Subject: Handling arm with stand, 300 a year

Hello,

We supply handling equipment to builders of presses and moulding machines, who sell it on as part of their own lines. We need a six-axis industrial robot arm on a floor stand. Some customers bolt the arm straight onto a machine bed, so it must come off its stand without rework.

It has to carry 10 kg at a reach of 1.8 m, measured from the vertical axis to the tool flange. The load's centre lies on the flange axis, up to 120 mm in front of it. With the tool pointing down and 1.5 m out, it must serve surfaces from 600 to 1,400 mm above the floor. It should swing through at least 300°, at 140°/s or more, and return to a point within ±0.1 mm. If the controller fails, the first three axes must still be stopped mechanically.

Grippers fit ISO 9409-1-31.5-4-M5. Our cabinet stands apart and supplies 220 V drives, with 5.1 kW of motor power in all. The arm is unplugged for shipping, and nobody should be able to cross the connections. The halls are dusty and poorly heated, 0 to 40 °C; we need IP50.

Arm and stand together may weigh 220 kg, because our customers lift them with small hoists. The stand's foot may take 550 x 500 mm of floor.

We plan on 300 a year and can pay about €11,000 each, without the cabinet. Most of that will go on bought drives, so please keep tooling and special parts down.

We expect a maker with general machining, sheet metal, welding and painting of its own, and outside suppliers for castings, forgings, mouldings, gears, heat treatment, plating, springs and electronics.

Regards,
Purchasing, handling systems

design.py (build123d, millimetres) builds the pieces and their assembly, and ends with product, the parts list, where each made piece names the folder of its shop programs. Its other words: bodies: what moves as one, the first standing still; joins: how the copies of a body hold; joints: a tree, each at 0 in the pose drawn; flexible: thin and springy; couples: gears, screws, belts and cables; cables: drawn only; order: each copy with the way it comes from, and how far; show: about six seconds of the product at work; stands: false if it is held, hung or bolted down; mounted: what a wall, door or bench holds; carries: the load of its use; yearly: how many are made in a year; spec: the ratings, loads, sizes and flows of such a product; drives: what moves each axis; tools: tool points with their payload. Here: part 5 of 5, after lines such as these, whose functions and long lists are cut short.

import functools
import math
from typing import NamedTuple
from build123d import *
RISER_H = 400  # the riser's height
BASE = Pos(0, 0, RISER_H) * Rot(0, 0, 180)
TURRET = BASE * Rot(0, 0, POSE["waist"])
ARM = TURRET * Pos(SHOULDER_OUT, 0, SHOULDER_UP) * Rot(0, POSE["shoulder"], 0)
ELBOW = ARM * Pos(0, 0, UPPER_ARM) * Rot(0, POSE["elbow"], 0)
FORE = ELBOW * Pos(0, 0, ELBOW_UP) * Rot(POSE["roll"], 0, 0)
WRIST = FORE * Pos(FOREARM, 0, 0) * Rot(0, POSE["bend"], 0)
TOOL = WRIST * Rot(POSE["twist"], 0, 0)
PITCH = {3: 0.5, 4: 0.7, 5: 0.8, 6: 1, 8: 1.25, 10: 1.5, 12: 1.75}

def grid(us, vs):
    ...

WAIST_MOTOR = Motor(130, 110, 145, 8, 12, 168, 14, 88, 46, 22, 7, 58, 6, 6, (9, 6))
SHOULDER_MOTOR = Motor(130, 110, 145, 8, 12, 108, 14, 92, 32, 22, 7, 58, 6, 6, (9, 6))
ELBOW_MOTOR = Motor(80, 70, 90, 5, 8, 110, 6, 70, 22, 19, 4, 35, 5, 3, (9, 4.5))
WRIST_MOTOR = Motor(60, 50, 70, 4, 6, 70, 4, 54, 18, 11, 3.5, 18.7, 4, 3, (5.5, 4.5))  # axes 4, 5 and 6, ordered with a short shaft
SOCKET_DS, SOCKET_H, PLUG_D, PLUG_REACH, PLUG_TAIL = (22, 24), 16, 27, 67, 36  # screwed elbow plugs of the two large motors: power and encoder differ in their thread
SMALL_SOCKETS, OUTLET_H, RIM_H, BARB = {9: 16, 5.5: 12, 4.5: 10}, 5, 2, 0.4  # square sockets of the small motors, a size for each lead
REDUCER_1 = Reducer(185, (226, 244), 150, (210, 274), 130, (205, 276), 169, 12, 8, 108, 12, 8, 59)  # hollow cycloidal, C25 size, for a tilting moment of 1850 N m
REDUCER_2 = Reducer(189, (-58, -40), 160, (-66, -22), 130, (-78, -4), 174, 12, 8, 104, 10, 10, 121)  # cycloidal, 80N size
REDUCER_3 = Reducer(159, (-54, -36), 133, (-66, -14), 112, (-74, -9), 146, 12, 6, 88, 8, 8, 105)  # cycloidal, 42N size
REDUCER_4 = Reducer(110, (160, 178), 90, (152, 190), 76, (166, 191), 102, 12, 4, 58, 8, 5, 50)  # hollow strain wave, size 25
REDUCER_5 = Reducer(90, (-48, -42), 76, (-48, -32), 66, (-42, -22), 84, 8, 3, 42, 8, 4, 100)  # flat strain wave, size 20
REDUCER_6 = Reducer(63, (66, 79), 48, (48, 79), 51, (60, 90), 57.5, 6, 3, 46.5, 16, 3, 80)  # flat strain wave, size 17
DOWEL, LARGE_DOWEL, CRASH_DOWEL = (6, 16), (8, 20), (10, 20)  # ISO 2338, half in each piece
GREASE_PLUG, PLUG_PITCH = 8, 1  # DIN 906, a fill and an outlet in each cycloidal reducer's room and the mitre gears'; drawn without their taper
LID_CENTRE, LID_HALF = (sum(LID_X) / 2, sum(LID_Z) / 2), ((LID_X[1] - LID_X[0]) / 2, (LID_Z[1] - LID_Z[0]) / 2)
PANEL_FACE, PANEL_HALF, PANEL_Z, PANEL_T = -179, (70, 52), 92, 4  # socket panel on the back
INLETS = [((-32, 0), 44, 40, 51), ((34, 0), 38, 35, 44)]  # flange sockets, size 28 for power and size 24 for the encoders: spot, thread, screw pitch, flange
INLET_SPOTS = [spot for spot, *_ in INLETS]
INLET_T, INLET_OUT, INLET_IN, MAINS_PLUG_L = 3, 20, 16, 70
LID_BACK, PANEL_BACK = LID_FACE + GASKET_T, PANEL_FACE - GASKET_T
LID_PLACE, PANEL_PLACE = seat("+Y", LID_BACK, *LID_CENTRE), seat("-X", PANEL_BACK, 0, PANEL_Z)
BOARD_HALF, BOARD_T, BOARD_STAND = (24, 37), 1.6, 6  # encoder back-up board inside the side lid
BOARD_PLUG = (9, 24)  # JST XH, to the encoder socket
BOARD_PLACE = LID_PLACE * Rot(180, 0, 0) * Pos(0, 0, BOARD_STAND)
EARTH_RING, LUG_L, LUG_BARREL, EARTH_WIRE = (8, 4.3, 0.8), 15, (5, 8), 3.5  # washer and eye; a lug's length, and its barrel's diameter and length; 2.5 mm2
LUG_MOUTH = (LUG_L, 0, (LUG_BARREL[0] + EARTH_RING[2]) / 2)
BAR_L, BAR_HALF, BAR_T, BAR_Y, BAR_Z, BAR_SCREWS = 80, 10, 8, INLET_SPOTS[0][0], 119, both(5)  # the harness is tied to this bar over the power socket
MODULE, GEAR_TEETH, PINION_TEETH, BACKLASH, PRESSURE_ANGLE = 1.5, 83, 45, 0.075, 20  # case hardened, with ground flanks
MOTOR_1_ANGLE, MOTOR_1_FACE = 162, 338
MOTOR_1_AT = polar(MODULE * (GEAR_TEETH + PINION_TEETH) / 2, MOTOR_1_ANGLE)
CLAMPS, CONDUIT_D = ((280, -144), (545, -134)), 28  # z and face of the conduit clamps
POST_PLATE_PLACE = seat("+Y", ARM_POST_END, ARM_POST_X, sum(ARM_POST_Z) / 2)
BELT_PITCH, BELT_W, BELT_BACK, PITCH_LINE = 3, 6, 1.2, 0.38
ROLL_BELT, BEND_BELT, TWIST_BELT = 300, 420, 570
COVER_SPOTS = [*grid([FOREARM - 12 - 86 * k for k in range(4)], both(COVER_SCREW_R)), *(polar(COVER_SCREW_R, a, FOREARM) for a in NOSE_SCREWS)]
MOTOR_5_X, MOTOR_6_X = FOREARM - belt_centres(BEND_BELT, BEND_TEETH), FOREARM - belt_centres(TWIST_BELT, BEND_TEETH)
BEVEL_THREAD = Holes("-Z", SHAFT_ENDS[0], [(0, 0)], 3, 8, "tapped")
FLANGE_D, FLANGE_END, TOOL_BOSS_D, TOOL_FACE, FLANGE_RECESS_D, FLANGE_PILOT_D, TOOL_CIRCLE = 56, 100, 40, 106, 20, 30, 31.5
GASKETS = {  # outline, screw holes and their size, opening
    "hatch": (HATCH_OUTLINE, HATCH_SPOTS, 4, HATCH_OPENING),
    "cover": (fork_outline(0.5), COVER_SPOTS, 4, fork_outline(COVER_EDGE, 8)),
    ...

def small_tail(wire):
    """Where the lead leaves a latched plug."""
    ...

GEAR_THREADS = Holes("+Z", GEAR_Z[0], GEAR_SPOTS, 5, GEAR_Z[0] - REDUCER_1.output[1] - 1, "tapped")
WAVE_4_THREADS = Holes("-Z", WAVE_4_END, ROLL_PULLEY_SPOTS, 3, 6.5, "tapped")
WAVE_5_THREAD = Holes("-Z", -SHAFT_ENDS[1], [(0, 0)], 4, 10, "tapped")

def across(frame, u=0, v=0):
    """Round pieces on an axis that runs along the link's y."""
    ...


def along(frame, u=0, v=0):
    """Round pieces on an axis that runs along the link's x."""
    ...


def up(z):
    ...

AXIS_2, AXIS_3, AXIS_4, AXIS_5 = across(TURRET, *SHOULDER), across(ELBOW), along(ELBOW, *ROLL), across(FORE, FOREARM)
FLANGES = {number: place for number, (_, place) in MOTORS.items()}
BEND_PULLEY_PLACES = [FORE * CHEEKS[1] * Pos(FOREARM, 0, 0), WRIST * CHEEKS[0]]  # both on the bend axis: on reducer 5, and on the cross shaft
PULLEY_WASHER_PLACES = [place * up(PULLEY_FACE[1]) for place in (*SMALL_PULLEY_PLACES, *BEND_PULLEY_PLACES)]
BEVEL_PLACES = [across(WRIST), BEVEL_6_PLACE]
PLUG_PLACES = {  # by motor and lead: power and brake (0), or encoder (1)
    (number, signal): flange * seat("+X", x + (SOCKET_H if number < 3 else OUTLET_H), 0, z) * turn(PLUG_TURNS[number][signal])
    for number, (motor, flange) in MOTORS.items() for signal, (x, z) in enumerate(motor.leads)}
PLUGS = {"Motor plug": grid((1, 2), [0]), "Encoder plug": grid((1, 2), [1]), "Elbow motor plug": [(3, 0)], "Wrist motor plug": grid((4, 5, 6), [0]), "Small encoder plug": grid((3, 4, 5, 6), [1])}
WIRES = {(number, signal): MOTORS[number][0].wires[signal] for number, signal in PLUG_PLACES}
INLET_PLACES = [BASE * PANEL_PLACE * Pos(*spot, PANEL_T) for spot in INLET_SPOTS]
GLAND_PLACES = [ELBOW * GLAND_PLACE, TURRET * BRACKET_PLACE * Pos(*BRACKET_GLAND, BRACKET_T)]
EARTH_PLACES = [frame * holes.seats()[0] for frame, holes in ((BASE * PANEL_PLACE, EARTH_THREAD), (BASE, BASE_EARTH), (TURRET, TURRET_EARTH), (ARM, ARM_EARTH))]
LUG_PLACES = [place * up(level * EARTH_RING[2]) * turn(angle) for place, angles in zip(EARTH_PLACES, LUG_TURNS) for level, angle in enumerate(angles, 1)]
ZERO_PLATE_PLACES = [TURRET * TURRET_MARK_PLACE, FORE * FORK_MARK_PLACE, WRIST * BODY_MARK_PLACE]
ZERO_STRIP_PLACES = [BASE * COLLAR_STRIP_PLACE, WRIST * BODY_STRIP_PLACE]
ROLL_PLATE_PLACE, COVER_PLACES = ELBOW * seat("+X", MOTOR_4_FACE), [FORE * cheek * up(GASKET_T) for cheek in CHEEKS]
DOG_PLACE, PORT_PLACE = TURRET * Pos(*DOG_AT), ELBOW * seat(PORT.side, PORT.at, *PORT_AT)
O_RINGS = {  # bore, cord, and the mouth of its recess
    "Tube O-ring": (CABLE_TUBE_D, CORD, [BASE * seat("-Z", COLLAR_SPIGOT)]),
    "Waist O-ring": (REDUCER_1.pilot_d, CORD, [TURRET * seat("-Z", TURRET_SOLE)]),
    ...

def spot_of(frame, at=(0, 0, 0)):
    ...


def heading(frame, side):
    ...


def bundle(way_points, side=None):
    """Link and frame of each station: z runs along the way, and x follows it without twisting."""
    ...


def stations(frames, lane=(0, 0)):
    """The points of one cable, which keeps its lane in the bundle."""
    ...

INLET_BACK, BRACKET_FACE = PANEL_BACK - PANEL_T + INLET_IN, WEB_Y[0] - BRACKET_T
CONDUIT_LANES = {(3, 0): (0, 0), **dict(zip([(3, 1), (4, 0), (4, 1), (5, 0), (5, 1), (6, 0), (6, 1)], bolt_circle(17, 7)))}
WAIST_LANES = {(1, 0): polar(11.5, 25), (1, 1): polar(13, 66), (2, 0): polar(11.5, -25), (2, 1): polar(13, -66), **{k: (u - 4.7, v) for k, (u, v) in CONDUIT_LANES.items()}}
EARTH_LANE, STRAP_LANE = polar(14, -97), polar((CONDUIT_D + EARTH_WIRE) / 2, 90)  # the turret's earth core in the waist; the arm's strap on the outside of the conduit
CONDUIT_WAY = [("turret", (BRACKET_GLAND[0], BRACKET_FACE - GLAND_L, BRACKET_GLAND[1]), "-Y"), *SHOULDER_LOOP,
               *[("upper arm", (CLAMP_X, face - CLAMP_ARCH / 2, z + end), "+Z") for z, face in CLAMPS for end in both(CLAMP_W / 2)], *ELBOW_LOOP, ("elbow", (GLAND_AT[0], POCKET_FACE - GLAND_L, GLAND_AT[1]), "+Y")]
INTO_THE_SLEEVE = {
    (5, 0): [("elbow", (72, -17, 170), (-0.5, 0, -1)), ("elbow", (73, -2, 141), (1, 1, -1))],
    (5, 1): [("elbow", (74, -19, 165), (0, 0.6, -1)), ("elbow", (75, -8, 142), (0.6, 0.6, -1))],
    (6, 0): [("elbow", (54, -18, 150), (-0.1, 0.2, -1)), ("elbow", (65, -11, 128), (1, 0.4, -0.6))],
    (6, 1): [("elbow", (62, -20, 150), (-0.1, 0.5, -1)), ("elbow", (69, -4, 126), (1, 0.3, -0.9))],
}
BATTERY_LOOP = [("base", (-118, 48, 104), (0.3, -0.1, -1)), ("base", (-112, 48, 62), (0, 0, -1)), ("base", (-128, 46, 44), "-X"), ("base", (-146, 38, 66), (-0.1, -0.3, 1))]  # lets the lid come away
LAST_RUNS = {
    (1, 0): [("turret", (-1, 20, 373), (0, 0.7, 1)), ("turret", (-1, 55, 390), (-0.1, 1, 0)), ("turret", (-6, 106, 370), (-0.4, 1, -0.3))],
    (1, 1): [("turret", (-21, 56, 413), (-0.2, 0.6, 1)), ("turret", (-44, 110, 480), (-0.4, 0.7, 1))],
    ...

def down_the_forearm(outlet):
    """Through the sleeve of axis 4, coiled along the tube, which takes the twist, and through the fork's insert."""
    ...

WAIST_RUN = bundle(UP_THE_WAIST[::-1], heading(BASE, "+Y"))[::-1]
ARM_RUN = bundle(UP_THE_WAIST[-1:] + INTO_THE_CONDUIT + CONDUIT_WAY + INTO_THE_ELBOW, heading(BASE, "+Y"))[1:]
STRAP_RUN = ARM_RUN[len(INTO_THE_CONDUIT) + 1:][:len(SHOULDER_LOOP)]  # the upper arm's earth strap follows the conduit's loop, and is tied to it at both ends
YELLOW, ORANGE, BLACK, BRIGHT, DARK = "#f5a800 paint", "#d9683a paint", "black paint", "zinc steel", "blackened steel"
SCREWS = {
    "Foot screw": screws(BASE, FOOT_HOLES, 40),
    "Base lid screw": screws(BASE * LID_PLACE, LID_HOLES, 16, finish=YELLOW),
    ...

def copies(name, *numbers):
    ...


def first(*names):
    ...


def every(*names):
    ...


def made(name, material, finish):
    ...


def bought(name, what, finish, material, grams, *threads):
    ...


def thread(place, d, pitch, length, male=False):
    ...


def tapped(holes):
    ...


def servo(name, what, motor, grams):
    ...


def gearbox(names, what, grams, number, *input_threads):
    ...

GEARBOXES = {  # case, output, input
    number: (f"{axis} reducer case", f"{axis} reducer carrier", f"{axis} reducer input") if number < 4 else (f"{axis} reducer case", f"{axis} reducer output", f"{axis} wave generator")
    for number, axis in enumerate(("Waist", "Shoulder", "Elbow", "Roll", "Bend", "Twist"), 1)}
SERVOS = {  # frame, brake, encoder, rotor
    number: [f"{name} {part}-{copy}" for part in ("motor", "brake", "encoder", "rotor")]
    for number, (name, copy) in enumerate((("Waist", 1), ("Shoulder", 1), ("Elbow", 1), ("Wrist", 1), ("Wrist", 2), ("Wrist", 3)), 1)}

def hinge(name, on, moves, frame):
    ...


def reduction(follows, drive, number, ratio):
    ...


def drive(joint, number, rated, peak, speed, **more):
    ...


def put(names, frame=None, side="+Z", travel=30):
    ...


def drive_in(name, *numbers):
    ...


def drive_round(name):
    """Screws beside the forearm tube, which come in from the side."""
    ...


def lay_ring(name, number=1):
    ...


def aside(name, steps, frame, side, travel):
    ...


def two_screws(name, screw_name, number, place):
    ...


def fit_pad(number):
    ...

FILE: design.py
def fit_pulley(copy, number):
    place = PULLEY_WASHER_PLACES[number - 1]
    return [put(copy, place, travel=20), put(f"Pulley washer-{number}", place, travel=10), drive_in("Pulley screw", number)]


def fit_bevel(number):
    place = BEVEL_PLACES[number - 1]
    return [put(f"Bevel shim-{number}", place, "-Z", 15), put(f"Bevel key-{number}", place, "+X", 10), put(f"Bevel gear-{number}", place, "-Z", 15),
            put(f"Bevel washer-{number}", place, "-Z", 10), drive_in("Bevel screw", number)]


def four(number):
    return range(4 * number - 3, 4 * number + 1)


def fit_small_motor(number, carrier):
    """The motor goes onto its plate, and takes its pulley."""
    return [put(carrier), put(SERVOS[number], FLANGES[number], "-Z"), drive_in("Small motor screw", *four(number - 3)), *fit_pulley(f"Small pulley-{number - 3}", number - 3)]


def lay_belt(name):
    # A closed belt, slipped over an open pulley while its motor stands in; the motor then slides out to tension it
    return {"put": [name], "in_place": "wound"}


def fit_gland(number):
    place = GLAND_PLACES[number - 1]
    return [*aside(f"gland {number}", [put(f"Conduit gland-{number}"), put(f"Gland insert-{number}", place, "-Z", 20)], place, "+Z", 30), drive_in("Gland screw", *four(number))]


def lay_lugs(stud, *lugs):
    return [put(copy, EARTH_PLACES[stud - 1]) for copy in (f"Earth lock washer-{stud}", *copies("Earth lug", *lugs))]


def plugs_on(*numbers):
    return [PLUG_COPIES[outlet] for outlet in grid(numbers, (0, 1))]


def plug_in(outlet, frame, *way_out):
    """A latched plug is brought in over its socket, and pressed down."""
    lift = heading(PLUG_PLACES[outlet], "+Z") * (RIM_H + 3)
    return {"put": [PLUG_COPIES[outlet]], "path": [list(lift), *(list(heading(frame, side) * far) for side, far in way_out)]}


PLUG_COPIES = {outlet: f"{name}-{k}" for name, outlets in PLUGS.items() for k, outlet in enumerate(outlets, 1)}
TURRET_STEPS = [
    put("Turret-1"), put("Waist seal-1", TURRET, "-Z", 80), lay_ring("Waist O-ring"),
    *aside("waist reducer", [put(first(*GEARBOXES[1])), put("Centre gear-1", TURRET), drive_in("Centre gear screw")], TURRET, "-Z", 70), drive_in("Waist reducer screw"),
    *aside("stop dog", [put("Stop dog-1"), put("Dog buffer-1", TURRET, travel=90)], TURRET, "-Z", 50), drive_in("Dog screw"),
    drive_in("Grease plug", 1, 2), drive_in("Grease plug", 5), *fit_pad(2), *fit_pad(3), *two_screws("Zero plate", "Zero plate screw", 1, ZERO_PLATE_PLACES[0])]
PEDESTAL_STEPS = [
    put("Base-1"), put("Dowel-1", BASE), put(copies("Crash dowel", *range(1, 7)), BASE), put("Collar-1", BASE), drive_in("Collar screw"), drive_in("Grease plug", 9), *fit_pad(1), *two_screws("Zero strip", "Zero strip screw", 1, ZERO_STRIP_PLACES[0]),
    lay_ring("Carrier O-ring", 2), *aside("turret", TURRET_STEPS, BASE, "+Z", 60), drive_in("Carrier screw"), lay_ring("Tube O-ring"), put("Cable tube-1", BASE, "-Z", 320), drive_in("Cable tube screw"),
    put("Waist sleeve-1", TURRET, travel=400), drive_in("Sleeve screw")]
# Each lead comes with its motor's plug on one end and bare crimped contacts, staggered in a sock, on the other. It is plugged in at its motor and drawn toward
# the base contacts first, so that no plug passes a bore. Glands and conduit are threaded on, and each slit insert is wrapped round the laid leads and then pressed home.
# The coil is laid through the base's two windows; the contacts then click into the sockets, the leads are tied to the bar, and the base is shut
HARNESS_STEPS = [
    *[plug_in((3, signal), ELBOW, ("+Y", 100)) for signal in (0, 1)], *[plug_in((4, signal), ELBOW, ("-X", 90)) for signal in (0, 1)],
    *fit_gland(1), *fit_gland(2), put(copies("Conduit clamp", 1, 2), ARM, "-Y"), drive_in("Clamp screw"), {"put": ["Conduit tie-1"], "in_place": "tied"},
    put(first("Motor plug", "Encoder plug"), TURRET, "+Y", 15), put(["Motor plug-2", "Encoder plug-2"], TURRET, "-Z", 15),
    *lay_lugs(4, 5), drive_in("Casting earth stud", 3), *lay_lugs(3, 3, 4), drive_in("Casting earth stud", 2), {"put": copies("Strap tie", 1, 2), "in_place": "tied"}, put("Waist insert-1", TURRET),
    *lay_lugs(2, 2), drive_in("Casting earth stud", 1), put("Panel gasket-1", BASE, "-X"),
    *aside("sockets", [put("Socket panel-1"), put(first("Flange socket", "Encoder socket"), INLET_PLACES[0]), drive_in("Socket screw"), *lay_lugs(1, 1), drive_in("Earth stud"),
                       put("Harness bar-1", BASE, "+X"), drive_in("Harness bar screw"), {"put": copies("Cable tie", 1, 2), "in_place": "tied"}], INLET_PLACES[0], "+Z", BAR_L + 10), drive_in("Panel screw"),
    put("Base lid gasket-1", BASE, "+Y"),
    *aside("battery lid", [put("Base lid-1"), put("Rating plate-1", BASE * LID_PLACE), drive_in("Blanking screw", 1, 2), put(copies("Standoff", *four(1)), BASE * BOARD_PLACE), put("Battery board-1", BASE * BOARD_PLACE), drive_in("Board screw")], BASE * LID_PLACE, "+Z", 40),
    drive_in("Base lid screw")]
ARM_STEPS = [
    put("Upper arm-1"), put(copies("Core plug", 1, 2), ARM, "-Y"), lay_ring("Hub O-ring"), lay_ring("Carrier O-ring"), drive_in("Blanking screw", *range(3, 9)), put(copies("Large dowel", 3, 4), ARM, "+Y"),
    *aside("hook", [put("Stop hook-1"), *fit_pad(4), *fit_pad(5)], ARM, "+Y", 20), drive_in("Hook screw"), *two_screws("Post plate", "Post plate screw", 1, ARM * POST_PLATE_PLACE)]
ELBOW_STEPS = [
    put("Elbow housing-1"), lay_ring("Elbow O-ring"), put(first(*GEARBOXES[3]), ELBOW, "-Y", 100), drive_in("Elbow reducer screw"), put("Dowel-3", ELBOW, "-Y"),
    lay_ring("Elbow motor O-ring"), put(SERVOS[3], ELBOW, "+Y", 180), drive_in("Elbow motor screw"), drive_in("Elbow input screw"),
    *aside("roll reducer", [put(first(*GEARBOXES[4])), put("Roll pulley-1", AXIS_4, "-Z", 15), drive_in("Roll pulley screw")], AXIS_4, "+Z", 100), drive_in("Roll reducer screw"),
    *aside("roll motor", fit_small_motor(4, "Roll motor plate-1"), AXIS_4, "-Z", 150), lay_belt("Roll belt-1"), drive_in("Roll plate screw"), put("Port cap-1", PORT_PLACE), put("Roll spacer-1", AXIS_4),
    *aside("roll ring", [put("Roll ring-1"), put(first("Roll bearing inner", "Roll bearing outer"), AXIS_4)], AXIS_4, "+Z", 20),
    *aside("roll cap", [put("Roll cap-1"), put("Roll seal-1", AXIS_4, travel=15)], AXIS_4, "+Z", 20), drive_in("Roll ring screw"),
    *aside("roll hub", [put("Roll hub-1"), put("Cable sleeve-1", AXIS_4, travel=150), put("Dowel-4", AXIS_4)], AXIS_4, "+Z", 130), drive_in("Roll hub screw"),
    drive_in("Grease plug", 6)]
TRUNNION_STEPS = [
    put("Trunnion-1"), put(first("Shaft bearing inner", "Shaft bearing outer"), WRIST, "-Y", 15), put("Bearing spacer-1", WRIST, "+Y", 20),
    put(["Shaft bearing inner-2", "Shaft bearing outer-2"], WRIST, "+Y", 15), put("Shaft seal-1", WRIST, "-Y", 15),
    *aside("cross shaft", [put("Cross shaft-1"), *fit_bevel(1)], WRIST, "-Y", 50), put("Shim ring-1", WRIST, "+Y"), put("Pulley key-1", WRIST, "+X", 10)]
FORK_STEPS = [
    put("Fork-1"), *aside("wrist body", [put("Wrist body-1"), drive_in("Grease plug", 7), drive_in("Grease plug", 8), lay_ring("Trunnion O-ring"), lay_ring("Twist O-ring")], FORE, "+X", 130),
    put(first(*GEARBOXES[5]), FORE, "-Y", 40), drive_in("Bend reducer screw"), drive_in("Wrist body screw"),
    *aside("trunnion", TRUNNION_STEPS, FORE, "+Y", 50), drive_in("Trunnion screw"), put(first("Support bearing inner", "Support bearing outer"), FORE, "+Y", 40), put("Wave washer-1", FORE, "+Y"),
    put("Bearing cap-1", FORE, "+Y", 40), drive_in("Bearing cap screw"), put("Bend pulley-2", BEND_PULLEY_PLACES[1]), *fit_pulley("Bend pulley-1", 4),
    *aside("twist reducer", [put(first(*GEARBOXES[6])), *fit_bevel(2)], WRIST, "+X", 70), drive_in("Twist reducer screw"),
    *aside("bend motor", fit_small_motor(5, "Wrist motor plate-1"), FORE, "-Y", 110), lay_belt("Bend belt-1"), drive_in("Motor plate screw", *four(1)),
    *aside("twist motor", fit_small_motor(6, "Wrist motor plate-2"), FORE, "+Y", 110), lay_belt("Twist belt-1"), *fit_pulley("Bend pulley-2", 5)[1:], drive_in("Motor plate screw", *four(2)),
    *two_screws("Zero plate", "Zero plate screw", 2, ZERO_PLATE_PLACES[1]), *two_screws("Zero plate", "Zero plate screw", 3, ZERO_PLATE_PLACES[2]), *two_screws("Zero strip", "Zero strip screw", 2, ZERO_STRIP_PLACES[1]),
    # The four wrist leads go in before the tube closes the fork; their coil is wound in through its mouth, and their tails are fed through the sleeve of axis 4 as the forearm is offered up
    plug_in((5, 0), FORE, ("-X", 25), ("+Z", 45)), plug_in((5, 1), FORE, ("+Y", 45)), plug_in((6, 0), FORE, ("+Z", 45)), plug_in((6, 1), FORE, ("-Y", 45)),
    put("Fork insert-1", FORE, "-X"), put("Dowel-5", FORE, "-X"), put("Forearm tube-1", FORE, "-X"), *drive_round("Fork screw")]
ORDER = [
    put("Riser foot-1"), put(copies("Riser leg", *four(1)), BASE), put(copies("Riser side", 1, 2), BASE, travel=RISER_H), put(copies("Riser end", 1, 2), BASE, travel=RISER_H), put("Riser top-1", BASE),
    put(copies("Large dowel", 1, 2), BASE), *aside("pedestal", PEDESTAL_STEPS, BASE, "+Z", 30), drive_in("Foot screw"), lay_ring("Motor O-ring"),
    *aside("waist motor", [put(SERVOS[1]), put("Pinion-1", FLANGES[1], travel=60), put("Pinion washer-1", FLANGES[1]), drive_in("Pinion screw")], TURRET, "+Z", 300), drive_in("Large motor screw", *four(1)),
    put("Conduit bracket-1", TURRET, "-Y", 70), drive_in("Bracket screw"),
    lay_ring("Shoulder O-ring"), put(first(*GEARBOXES[2]), TURRET, "-Y", 110), drive_in("Shoulder reducer screw"), put("Dowel-2", TURRET, "-Y"),
    lay_ring("Motor O-ring", 2), put(SERVOS[2], TURRET, "+Y", 80), drive_in("Large motor screw", *four(2)), drive_in("Shoulder input screw"),
    *aside("upper arm", ARM_STEPS, ARM, "-Y", 90), put("Hub ring-1", ARM, "-Y", 60), drive_in("Hub screw"), drive_in("Grease plug", 3),
    *aside("elbow", ELBOW_STEPS, ARM, "+Y", 60), put("Head ring-1", ARM, "-Y", 50), drive_in("Head screw"), drive_in("Grease plug", 4),
    *aside("forearm", FORK_STEPS, FORE, "+X", 30), *drive_round("Tube screw"), *HARNESS_STEPS,
    put("Elbow lid gasket-1", ELBOW, "+Y"), put("Elbow lid-1", ELBOW, "+Y"), drive_in("Elbow lid screw"), put("Back gasket-1", ELBOW, "-X"), put("Back cover-1", ELBOW, "-X"), drive_in("Back cover screw"),
    *[step for k, place in enumerate(COVER_PLACES) for step in (put(f"Cover gasket-{k + 1}", place), put(f"Side cover-{k + 1}", place), drive_in("Cover screw", *range(k * len(COVER_SPOTS) + 1, (k + 1) * len(COVER_SPOTS) + 1)))],
    put("Hatch gasket-1", FORE), put("Hatch-1", FORE), drive_in("Hatch screw"),
    put("Tool flange-1", TOOL, "+X"), drive_in("Flange screw"), drive_in("Tool screw"),
    put(first("Cabinet plug", "Encoder cabinet plug"), INLET_PLACES[0])]


def cable(d, *way_points):
    return {"d": d, "finish": "black rubber", "through": via(*way_points)}


def from_socket(number, lane):
    """A lead leaves its socket in the lane that it has under the bar; those of the encoder socket cross over to it."""
    _, tied, ahead = stations(WAIST_RUN, lane)[0]
    back = Vector(spot_of(BASE, (INLET_BACK, INLET_SPOTS[number][0], PANEL_Z))) - WAIST_RUN[0][1].position
    return [["base", list(Vector(tied) + back), ahead], *[["base", list(Vector(tied) + back / 2), list(heading(BASE, (-0.15, -1, 0.2)))]] * number]

def lead(outlet):
    """From its socket on the base to its plug on the motor."""
    (number, signal), d = outlet, WIRES[outlet]
    body, plug = ("turret", "elbow", "forearm")[(number - 1) // 2], PLUG_PLACES[outlet]
    run = stations(WAIST_RUN, WAIST_LANES[outlet]) + (stations(ARM_RUN, CONDUIT_LANES[outlet]) if number > 2 else [])
    inside = INTO_THE_SLEEVE[outlet] + down_the_forearm(outlet) if number > 4 else []
    end = spot_of(plug, (PLUG_TAIL, 0, PLUG_REACH - SOCKET_H) if number < 3 else small_tail(d))
    return {"d": d, "finish": "black rubber", "through": [*from_socket(signal, WAIST_LANES[outlet]), *run, *stations(bundle(inside + LAST_RUNS[outlet])), [body, end, list(heading(plug, "-X"))]]}


def at_lug(body, number, side):
    return [[body, spot_of(LUG_PLACES[number - 1], LUG_MOUTH), list(heading(LUG_PLACES[number - 1], side))]]


def via(*way_points):
    return stations(bundle(way_points))


EARTH_RUNS = [  # from the power socket to panel, base (slack, for the panel to come away) and turret; from the turret to the upper arm, tied along the conduit
    via(("base", (INLET_BACK, -22, 80), "+X"), ("base", (-146, 0, 67), (0.1, 1, 0.3)), ("base", (-163, 7, 89), (-1, -0.4, 0.2))) + at_lug("base", 1, "-X"),
    via(("base", (INLET_BACK, -40, 76), "+X"), ("base", (-130, -48, 74), (1, 0, -0.3)), ("base", (-108, -24, 50), (0, 1, -0.4)), ("base", (-142, 0, 52), (-1, 0, 0.2))) + at_lug("base", 2, "-X"),
    from_socket(0, EARTH_LANE) + stations(WAIST_RUN, EARTH_LANE)
    + via(("turret", (14, -5, 364), "+Z"), ("turret", (21, -32, 390), "-Y"), ("turret", (24, -58, 390), (0.2, -1, 0)), ("turret", (50, -74, 382), (1, 0.1, -0.5))) + at_lug("turret", 3, "-X"),
    at_lug("turret", 4, "+X") + via(("turret", (102, -86, 347), "-Y"), ("turret", (56, -122, 348), (-1, -0.4, 0)), ("turret", (-20, -165, 358), (-0.7, -1, 0.2)))
    + stations(STRAP_RUN, STRAP_LANE) + at_lug("upper arm", 5, "-X"),
]


def to_cabinet(number, d, *way_points):
    mouth = (PANEL_BACK - PANEL_T - INLET_OUT - MAINS_PLUG_L + 12, INLET_SPOTS[number][0], PANEL_Z)
    return cable(d, ("base", mouth, "-X"), *(("base", *point) for point in way_points))


product = {
    "name": "Six-axis industrial robot arm, 10 kg",
    "yearly": 300,
    "pieces": {
        **made("Riser foot", "mild steel S235", ORANGE), **made("Riser leg", "mild steel S235", ORANGE), **made("Riser side", "mild steel S235", ORANGE),
        **made("Riser end", "mild steel S235", ORANGE), **made("Riser top", "mild steel S235", ORANGE),
        **made("Base", "cast iron", YELLOW), **made("Collar", "ductile iron", YELLOW), **made("Turret", "ductile iron", YELLOW),
        **made("Upper arm", "aluminium A356", YELLOW), **made("Elbow housing", "aluminium A356", YELLOW), **made("Forearm tube", "aluminium A356", YELLOW),
        **made("Fork", "aluminium A356", YELLOW), **made("Side cover", "aluminium A356", YELLOW), **made("Wrist body", "aluminium A356", YELLOW),
        **made("Base lid", "aluminium 6061-T6", YELLOW), **made("Back cover", "aluminium 6061-T6", YELLOW), **made("Roll ring", "aluminium 6061-T6", YELLOW), **made("Roll hub", "aluminium 7075-T6", YELLOW),
        **made("Socket panel", "mild steel S235", YELLOW), **made("Elbow lid", "aluminium 5052-H32", YELLOW), **made("Hatch", "aluminium 5052-H32", YELLOW),
        **made("Stop dog", "alloy steel 42CrMo4", DARK), **made("Dog buffer", "TPU", "#cdb560 plastic"), **made("Stop hook", "mild steel S235", YELLOW), **made("Stop pad", "TPU", "#cdb560 plastic"), **made("Conduit clamp", "aluminium 6061-T6", YELLOW),
        **made("Cable tube", "steel C45", DARK), **made("Waist sleeve", "acetal (POM)", "grey plastic"), **made("Cable sleeve", "acetal (POM)", "white plastic"),
        **made("Roll cap", "steel C45", YELLOW), **made("Roll spacer", "aluminium 7075-T6", "aluminium"), **made("Hub ring", "mild steel S235", BRIGHT), **made("Head ring", "mild steel S235", BRIGHT),
        **made("Centre gear", "case-hardening steel 16MnCr5", "steel"), **made("Pinion", "case-hardening steel 16MnCr5", "steel"), **made("Pinion washer", "steel C45", DARK),
        **made("Bevel gear", "case-hardening steel 16MnCr5", "steel"), **made("Cross shaft", "alloy steel 42CrMo4", "steel"), **made("Bearing spacer", "steel C45", DARK),
        **made("Small pulley", "aluminium 7075-T6", "aluminium"), **made("Bend pulley", "aluminium 7075-T6", "aluminium"), **made("Roll pulley", "aluminium 7075-T6", "aluminium"),
        **made("Pulley washer", "aluminium 7075-T6", "aluminium"), **made("Trunnion", "aluminium 7075-T6", "aluminium"), **made("Bearing cap", "aluminium 7075-T6", "aluminium"),
        **made("Conduit bracket", "mild steel S235", YELLOW), **made("Harness bar", "aluminium 5052-H32", "aluminium"), **made("Roll motor plate", "mild steel S235", BRIGHT), **made("Wrist motor plate", "mild steel S235", BRIGHT),
        **made("Tool flange", "steel C45", "nickel"), **made("Rating plate", "aluminium 5052-H32", "dark grey paint"),
        **{name: entry for kind in GASKETS for name, entry in made(f"{kind.capitalize()} gasket", "rubber NBR", "black rubber").items()}, **made("Battery board", "FR4", "green plastic"),
        **made("Zero plate", "stainless steel 304", "stainless steel"), **made("Zero strip", "stainless steel 304", "stainless steel"), **made("Post plate", "stainless steel 304", "stainless steel"),
        **servo("Waist", "AC servo motor 130 frame 220 V 2 kW 7.7 N m with oil seal, 24 V brake, absolute encoder and thermal protector", WAIST_MOTOR, (6600, 2600, 1500, 300)),
        **servo("Shoulder", "AC servo motor 130 frame 220 V 1.5 kW 6 N m with oil seal, 24 V brake, absolute encoder and thermal protector", SHOULDER_MOTOR, (4200, 1800, 1450, 250)),
        **servo("Elbow", "AC servo motor 80 frame 220 V 1 kW 3.18 N m with oil seal, 24 V brake, absolute encoder and thermal protector", ELBOW_MOTOR, (2200, 900, 530, 120)),
        **servo("Wrist", "AC servo motor 60 frame 220 V 200 W 0.64 N m with short shaft, 24 V brake, absolute encoder and thermal protector", WRIST_MOTOR, (650, 240, 250, 60)),
        **gearbox(GEARBOXES[1], "hollow cycloidal reducer size C25, 59:1", (4300, 5200, 1000), 1, *tapped(GEAR_THREADS)),
        **gearbox(GEARBOXES[2], "cycloidal reducer size 80N, 121:1", (3400, 5500, 400), 2),
        **gearbox(GEARBOXES[3], "cycloidal reducer size 42N, 105:1", (2400, 3650, 250), 3),
        **gearbox(GEARBOXES[4], "hollow strain wave reducer size 25, 50:1", (950, 750, 400), 4, *tapped(WAVE_4_THREADS)),
        **gearbox(GEARBOXES[5], "flat strain wave reducer size 20, 100:1", (250, 300, 150), 5, *tapped(WAVE_5_THREAD)),
        **gearbox(GEARBOXES[6], "flat strain wave reducer size 17 with keyed input shaft, 80:1", (230, 270, 100), 6, *tapped(BEVEL_THREAD)),
        **{f"{name} bearing {race}": {"bought": what, "finish": "steel", "material": "steel", "grams": grams}
           for name, what, masses in (("Roll", "crossed roller bearing RB7013 UU", (115, 235)), ("Support", "ball bearing 6809-2RS C3", (15, 25)), ("Shaft", "ball bearing 6901-2RS", (4, 7)))
           for race, grams in zip(("inner", "outer"), masses)},
        "Wave washer": {"bought": "wave spring washer for a 58 mm bearing seat", "finish": DARK, "material": "spring steel", "grams": 1.9, "flexible": True},
        **bought("Waist seal", "NBR lip seal 45 x 58 x 7", "black rubber", "rubber NBR", 10), **bought("Roll seal", "NBR lip seal 75 x 90 x 6", "black rubber", "rubber NBR", 17),
        **bought("Shaft seal", "NBR lip seal 15 x 28 x 5", "black rubber", "rubber NBR", 3),
        **{f"{name} belt": {"bought": f"toothed belt {length}-3M-{BELT_W}", "finish": "black rubber", "material": "rubber CR", "grams": length // 60}
           for name, length in (("Roll", ROLL_BELT), ("Bend", BEND_BELT), ("Twist", TWIST_BELT))},
        **bought("Flange socket", "keyed flange socket size 28, 37 crimp pins, 250 V 13 A a pin", "#3c4030 paint", "aluminium", 110, thread(up(INLET_OUT), INLETS[0][1], 1.5, 14, True)),
        **bought("Cabinet plug", "keyed cable plug size 28, 37 poles, 250 V 13 A a pole, with cable clamp", "#3c4030 paint", "aluminium", 180, thread(Rot(180, 0, 0) * up(12), INLETS[0][1], 1.5, 12)),
        **bought("Encoder socket", "keyed flange socket size 24, 24 crimp pins, for shielded signals", "#3c4030 paint", "aluminium", 80, thread(up(INLET_OUT), INLETS[1][1], 1.5, 14, True)),
        **bought("Encoder cabinet plug", "keyed cable plug size 24, 24 poles, shielded, with cable clamp", "#3c4030 paint", "aluminium", 140, thread(Rot(180, 0, 0) * up(12), INLETS[1][1], 1.5, 12)),
        **bought("Motor plug", "keyed elbow plug M22, 6 poles, 250 V 23 A a pole", "#23261a paint", "aluminium", 90, thread(Rot(180, 0, 0) * up(10), SOCKET_DS[0], 1, 10)),
        **bought("Encoder plug", "keyed elbow plug M24, 7 poles, shielded", "#23261a paint", "aluminium", 85, thread(Rot(180, 0, 0) * up(10), SOCKET_DS[1], 1, 10)),
        **bought("Elbow motor plug", "keyed latching angle plug 16 mm, 6 poles, 250 V 15 A a pole", "black plastic", "PA6", 6),
        **bought("Wrist motor plug", "keyed latching angle plug 12 mm, 6 poles, 250 V 5 A a pole", "black plastic", "PA6", 2.5),
        **bought("Small encoder plug", "keyed latching angle plug 10 mm, 7 poles, shielded", "black plastic", "PA6", 1.5),
        **bought("Waist insert", "slit sealing insert 39 mm for 13 leads", "grey rubber", "rubber NBR", 12), **bought("Gland insert", "slit sealing insert 28 mm for 8 leads", "grey rubber", "rubber NBR", 7),
        **bought("Fork insert", "slit sealing insert 60 mm for 4 leads", "grey rubber", "rubber NBR", 40), **bought("Port cap", "rubber blanking plug for a 36 mm hole", "black rubber", "rubber NBR", 7),
        **bought("Strap tie", "cable tie 4.8 x 160", "black plastic", "PA6", 0.8),
        **bought("Conduit tie", "cable tie 4.8 x 160", "white plastic", "PA6", 0.8), **bought("Bevel shim", "shim ring DIN 988 8 x 14 x 0.5", "steel", "steel", 0.4),
        **bought("Conduit gland", "flanged gland for 28 mm conduit", "black plastic", "PA6", 35), **bought("Cable tie", "cable tie 4.8 x 200", "black plastic", "PA6", 0.9), **bought("Core plug", "cup core plug DIN 443, 40 mm", YELLOW, "steel", 22),
        **bought("Standoff", "brass spacer M3 x 6, male and female", "brass", "brass", 1.5, thread(Location(), 3, PITCH[3], 5, True), thread(up(BOARD_STAND), 3, PITCH[3], 5)),
        **bought("Earth lug", "ring terminal lug M4 for 2.5 mm2", "brass", "brass", 1.2), **bought("Earth lock washer", "serrated lock washer DIN 6798 M4", BRIGHT, "steel", 0.2),
        **bought("Shim ring", "shim ring DIN 988 12 x 18 x 1.5", "steel", "steel", 1.7), **bought("Bevel washer", "large washer 3.2 x 12 x 1", "steel", "steel", 0.8),
        **bought("Bevel key", "parallel key DIN 6885 A 2 x 2 x 6", "steel", "steel", 0.2), **bought("Pulley key", "parallel key DIN 6885 A 4 x 4 x 10", "steel", "steel", 1.2),
        **{name: {"bought": f"ISO2338 {d}x{length}"} for name, (d, length) in (("Dowel", DOWEL), ("Large dowel", LARGE_DOWEL), ("Crash dowel", CRASH_DOWEL))},
        **{name: {"bought": f"ORING {bore}x{cord}", "material": "rubber NBR"} for name, (bore, cord, _) in O_RINGS.items()},
        **{name: {"bought": f"{kind.standard} M{kind.size}x{kind.length}", "finish": kind.finish} for name, kind in SCREWS.items() if name != "Grease plug"},
        **bought("Grease plug", f"taper plug DIN 906 M{GREASE_PLUG} x {PLUG_PITCH}", DARK, "steel", 2.7, thread(Location(), GREASE_PLUG, PLUG_PITCH, GREASE_PLUG, True)),
    },
    "bodies": {
        "base": first("Base", "Waist reducer carrier"),
        "turret": [*first("Turret", "Waist reducer case", "Shoulder reducer case", "Waist seal", "Waist sleeve", "Waist insert", "Stop dog", "Dog buffer", "Waist O-ring", "Shoulder O-ring", "Zero plate"), *copies("Grease plug", 1, 2, 5),
                   *SERVOS[1][:3], *SERVOS[2][:3], *plugs_on(1, 2), *copies("Motor O-ring", 1, 2), *copies("Stop pad", 2, 3), *copies("Pad screw", 3, 4, 5, 6), *copies("Zero plate screw", 1, 2),
                   *every("Waist reducer screw", "Shoulder reducer screw", "Large motor screw", "Dog screw", "Sleeve screw", "Bracket screw"), "Conduit bracket-1", "Conduit gland-2", "Gland insert-2", *copies("Gland screw", *four(2)),
                   "Earth lock washer-3", *copies("Earth lug", 3, 4), "Casting earth stud-2", "Strap tie-1"],
        "centre gear": [*first("Centre gear", "Waist reducer input"), *every("Centre gear screw")],
        "waist rotor": first("Waist rotor", "Pinion", "Pinion washer", "Pinion screw"),
        "upper arm": [*first("Upper arm", "Shoulder reducer carrier", "Elbow reducer carrier", "Stop hook", "Post plate", "Hub ring", "Head ring", "Hub O-ring", "Carrier O-ring"), *copies("Core plug", 1, 2), *copies("Conduit clamp", 1, 2),
                      *copies("Large dowel", 3, 4), *copies("Blanking screw", *range(3, 9)), "Earth lock washer-4", "Earth lug-5", "Casting earth stud-3", "Strap tie-2",
                      *copies("Stop pad", 4, 5), *copies("Pad screw", 7, 8, 9, 10), *copies("Dowel", 2, 3), *copies("Grease plug", 3, 4), *every("Hub screw", "Head screw", "Hook screw", "Clamp screw", "Post plate screw")],
        "shoulder rotor": first("Shoulder rotor", "Shoulder reducer input", "Shoulder input screw"),
        "elbow": [*first("Elbow housing", "Elbow reducer case", "Roll reducer case", "Elbow lid", "Back cover", "Conduit gland", "Roll motor plate", "Roll belt", "Roll ring", "Roll seal", "Elbow O-ring", "Elbow motor O-ring"),
                  *first("Elbow lid gasket", "Back gasket", "Port cap", "Gland insert", "Conduit tie", "Roll cap", "Roll bearing outer"), *plugs_on(3, 4),
                  *SERVOS[3][:3], *SERVOS[4][:3], *copies("Small motor screw", *four(1)), *copies("Gland screw", *four(1)), "Grease plug-6",
                  *every("Elbow reducer screw", "Elbow motor screw", "Elbow lid screw", "Back cover screw", "Roll plate screw", "Roll reducer screw", "Roll ring screw")],
        "elbow rotor": first("Elbow rotor", "Elbow reducer input", "Elbow input screw"),
        "roll wave": [*first("Roll wave generator", "Roll pulley"), *every("Roll pulley screw")],
        **{name: [f"{piece}-{k}" for piece in ("Wrist rotor", "Small pulley", "Pulley washer", "Pulley screw")] for k, name in enumerate(("roll rotor", "bend rotor", "twist rotor"), 1)},
        "forearm": [*first("Forearm tube", "Fork", "Roll reducer output", "Roll hub", "Cable sleeve", "Bend reducer case", "Bearing cap", "Support bearing outer", "Bend belt", "Twist belt", "Hatch", "Hatch gasket"),
                    *first("Roll spacer", "Roll bearing inner", "Fork insert", "Wave washer"), *plugs_on(5, 6),
                    *SERVOS[5][:3], *SERVOS[6][:3], *copies("Wrist motor plate", 1, 2), *copies("Side cover", 1, 2), *copies("Cover gasket", 1, 2), *copies("Dowel", 4, 5), "Zero plate-2", *copies("Zero plate screw", 3, 4),
                    *copies("Small motor screw", *four(2), *four(3)), *every("Roll hub screw", "Tube screw", "Fork screw", "Motor plate screw", "Bend reducer screw", "Bearing cap screw", "Cover screw", "Hatch screw")],
        "bend wave": [*first("Bend wave generator", "Bend pulley"), "Pulley washer-4", "Pulley screw-4"],
        "wrist": [*first("Wrist body", "Bend reducer output", "Trunnion", "Shaft seal", "Support bearing inner", "Twist reducer case", "Trunnion O-ring", "Twist O-ring"), *copies("Shaft bearing outer", 1, 2), "Zero plate-3", "Zero strip-2",
                  *copies("Grease plug", 7, 8), *copies("Zero plate screw", 5, 6), *copies("Zero strip screw", 3, 4), *every("Wrist body screw", "Trunnion screw", "Twist reducer screw")],
        "cross shaft": [*first("Cross shaft", "Bearing spacer", "Shim ring", "Bevel shim", "Bevel key", "Pulley key", "Bevel gear", "Bevel washer", "Bevel screw"), *copies("Shaft bearing inner", 1, 2), "Bend pulley-2", "Pulley washer-5", "Pulley screw-5"],
        "twist wave": ["Twist wave generator-1", "Bevel shim-2", "Bevel key-2", "Bevel gear-2", "Bevel washer-2", "Bevel screw-2"],
        "tool": [*first("Tool flange", "Twist reducer output"), *every("Flange screw", "Tool screw")],
    },
    "joins": [
        *[[copy, plate_copy, "weld"] for copy in (*copies("Riser leg", *four(1)), *copies("Riser side", 1, 2), *copies("Riser end", 1, 2)) for plate_copy in first("Riser foot", "Riser top")],
        *[[f"Riser {wall}", f"Riser leg-{k}", "weld"] for wall, legs in (("side-1", (1, 3)), ("side-2", (2, 4)), ("end-1", (1, 2)), ("end-2", (3, 4))) for k in legs],
        *[[copy, "Harness bar-1", "tie"] for copy in copies("Cable tie", 1, 2)], ["Conduit tie-1", "Conduit gland-1", "tie"], ["Rating plate-1", "Base lid-1", "glue"],
        *[[PLUG_COPIES[number, signal], SERVOS[number][2 * signal], "snap"] for number, signal in grid((3, 4, 5, 6), (0, 1))],
        *[[f"Large dowel-{k}", f"{host}-1", "press"] for k, host in enumerate(("Riser top", "Riser top", "Upper arm", "Upper arm"), 1)],
        *[[f"Gland insert-{k}", f"Conduit gland-{k}", "press"] for k in (1, 2)],
        *[[copy, "Base-1", "press"] for copy in copies("Crash dowel", *range(1, 7))],
        *[[f"Dowel-{k}", f"{host}-1", "press"] for k, host in enumerate(("Base", "Shoulder reducer carrier", "Elbow reducer carrier", "Roll hub", "Fork"), 1)],
        *[[*first(*pair), "press"] for pair in (("Waist seal", "Turret"), ("Roll seal", "Roll cap"), ("Waist sleeve", "Turret"), ("Waist insert", "Waist sleeve"), ("Cable sleeve", "Roll hub"),
                                                ("Port cap", "Elbow housing"), ("Fork insert", "Fork"), ("Support bearing inner", "Trunnion"), ("Shaft seal", "Trunnion"))],
        *[[f"{name}-{k}", f"{host}-1", "press"] for name, host in (("Core plug", "Upper arm"), ("Shaft bearing outer", "Trunnion")) for k in (1, 2)],
    ],
    "joints": [
        hinge("waist", "base", "turret", TURRET), hinge("centre gear", "turret", "centre gear", TURRET), hinge("waist rotor", "turret", "waist rotor", TURRET * Pos(*MOTOR_1_AT, MOTOR_1_FACE)),
        hinge("shoulder", "turret", "upper arm", AXIS_2), hinge("shoulder rotor", "turret", "shoulder rotor", AXIS_2),
        hinge("elbow", "upper arm", "elbow", AXIS_3), hinge("elbow rotor", "elbow", "elbow rotor", AXIS_3),
        hinge("roll", "elbow", "forearm", AXIS_4), hinge("roll wave", "elbow", "roll wave", AXIS_4), hinge("roll rotor", "elbow", "roll rotor", FLANGES[4]),
        hinge("bend", "forearm", "wrist", AXIS_5), hinge("bend wave", "forearm", "bend wave", AXIS_5), hinge("bend rotor", "forearm", "bend rotor", across(FORE, MOTOR_5_X)),
        hinge("twist", "wrist", "tool", along(WRIST)), hinge("twist wave", "wrist", "twist wave", along(WRIST)), hinge("cross shaft", "wrist", "cross shaft", AXIS_5), hinge("twist rotor", "forearm", "twist rotor", FLANGES[6]),
    ],
    "couples": [
        reduction("centre gear", "waist", 1, -REDUCER_1.ratio), {"follows": "waist rotor", "drive": "centre gear", "ratio": -GEAR_TEETH / PINION_TEETH, "between": first("Pinion", "Centre gear")},
        reduction("shoulder rotor", "shoulder", 2, REDUCER_2.ratio), reduction("elbow rotor", "elbow", 3, -REDUCER_3.ratio),
        reduction("roll wave", "roll", 4, -REDUCER_4.ratio), {"follows": "roll rotor", "drive": "roll wave", "between": first("Small pulley", "Roll pulley"), "belt": "Roll belt-1"},
        reduction("bend wave", "bend", 5, -REDUCER_5.ratio), {"follows": "bend rotor", "drive": "bend wave", "between": ["Small pulley-2", "Bend pulley-1"], "belt": "Bend belt-1"},
        reduction("twist wave", "twist", 6, -REDUCER_6.ratio), {"follows": "cross shaft", "drive": "twist wave", "ratio": -1, "between": copies("Bevel gear", 1, 2)},
        # Bending the wrist turns the cross shaft's pulley too, and the controller turns motor 6 with it; this couple leaves that share out
        {"follows": "twist rotor", "drive": "cross shaft", "between": ["Small pulley-3", "Bend pulley-2"], "belt": "Twist belt-1"},
    ],
    # The reducers set the ratings of axes 4 and 6, and the motors, through 85% efficiency, those of axes 2 and 3, whose peaks are the controller's limits;
    # the controller holds axes 1 and 5 under their reducers' figures (28 and 57 N m on axis 5)
    "drives": [drive("waist", 1, 265, 660, 163), drive("shoulder", 2, 615, 1500, 148), drive("elbow", 3, 280, 600, 223),
               drive("roll", 4, 39, 98, 250), drive("bend", 5, 25, 56, 270), drive("twist", 6, 15, 29, 337, **{"with": "bend"})],
    "tools": [{"on": "Tool flange-1", "at": spot_of(TOOL, (TOOL_FACE, 0, 0)), "payload_kg": 10}],
    # Rails, all from the cabinet, whose two-channel stop circuit cuts the six drivers and drops the brakes:
    #   220 V three-phase from drivers 1 to 6 through the flange socket, limited to 10, 15 and 12 A for motors 1 to 3 (two pins a phase; 9 mm leads of 1.5 mm2)
    #     and 3 A for motors 4 to 6 (5.5 mm leads of 0.34 mm2)
    #   earth through three pins of the flange socket: wires of 2.5 mm2 to the studs of panel, base and turret, a strap from the turret's to the upper arm's,
    #     and a core in each power lead to each motor's frame and its link; collar and riser are bolted to the base on bare faces
    #   24 V 4 A from the brake outputs through the flange socket: one pair in each motor's power lead; six pins and a common return
    #   5 V 1.2 A and six RS-485 pairs from the drivers' encoder inputs through the encoder socket, a smaller shell that takes no power plug: one shielded lead to each encoder
    #   3.6 V 0.2 mA from the battery board to the encoder socket: keeps the encoders' turn counts, one pair in each encoder lead
    "cables": [
        *[lead(outlet) for outlet in WIRES],
        cable(CONDUIT_D, *CONDUIT_WAY),
        cable(4, ("base", (LID_CENTRE[0] + BOARD_PLUG[0], LID_BACK - BOARD_STAND - BOARD_T - 8, LID_CENTRE[1] + BOARD_PLUG[1]), "-Y"), *BATTERY_LOOP, ("base", (INLET_BACK, INLET_SPOTS[1][0], PANEL_Z), "-X")),
        *[{"d": EARTH_WIRE, "finish": "#7fb335 plastic", "through": run} for run in EARTH_RUNS],
        to_cabinet(0, 22, ((-385, -20, 16), (-0.7, 0.2, -0.7)), ((-430, 50, -100), (0.3, 0.7, -0.7)), ((-290, 170, -190), (0.4, 0.4, -1)), ((-330, 300, 11 - RISER_H), (-0.6, 1, 0))),
        to_cabinet(1, 22, ((-326, 76, 44), (0, 0.7, -0.7)), ((-230, 150, -40), (0.5, 0.4, -0.7)), ((-200, 220, -220), (0, 0.4, -1)), ((-260, 340, 11 - RISER_H), (-0.6, 1, 0))),
    ],
    "order": ORDER,
    "show": [
        {"move": {"shoulder": 50, "elbow": -28, "bend": -22}, "seconds": 1.2},
        {"move": {"shoulder": 10, "elbow": -35, "bend": 25, "twist": -90}, "seconds": 0.9},
        {"move": {"waist": 100, "roll": 90, "bend": -20, "twist": -180}, "seconds": 1.3},
        {"move": {"waist": 100, "shoulder": 55, "elbow": -30, "roll": 0, "bend": -25, "twist": -360}, "seconds": 1.2},
        {"move": {"waist": 0, "shoulder": 0, "elbow": 0, "roll": 0, "bend": 0, "twist": 0}, "seconds": 1.6},
    ],
    "carries": [{"on": ["Tool flange-1"], "newtons": 100}],
    "stands": False,
    "mounted": ["Riser foot-1"],
    "spec": {"grams": 185000, "volts": 220, "watts": 5100, "ip": 50, "mates": [["Tool flange-1", f"PCD {TOOL_CIRCLE}"]]},
}
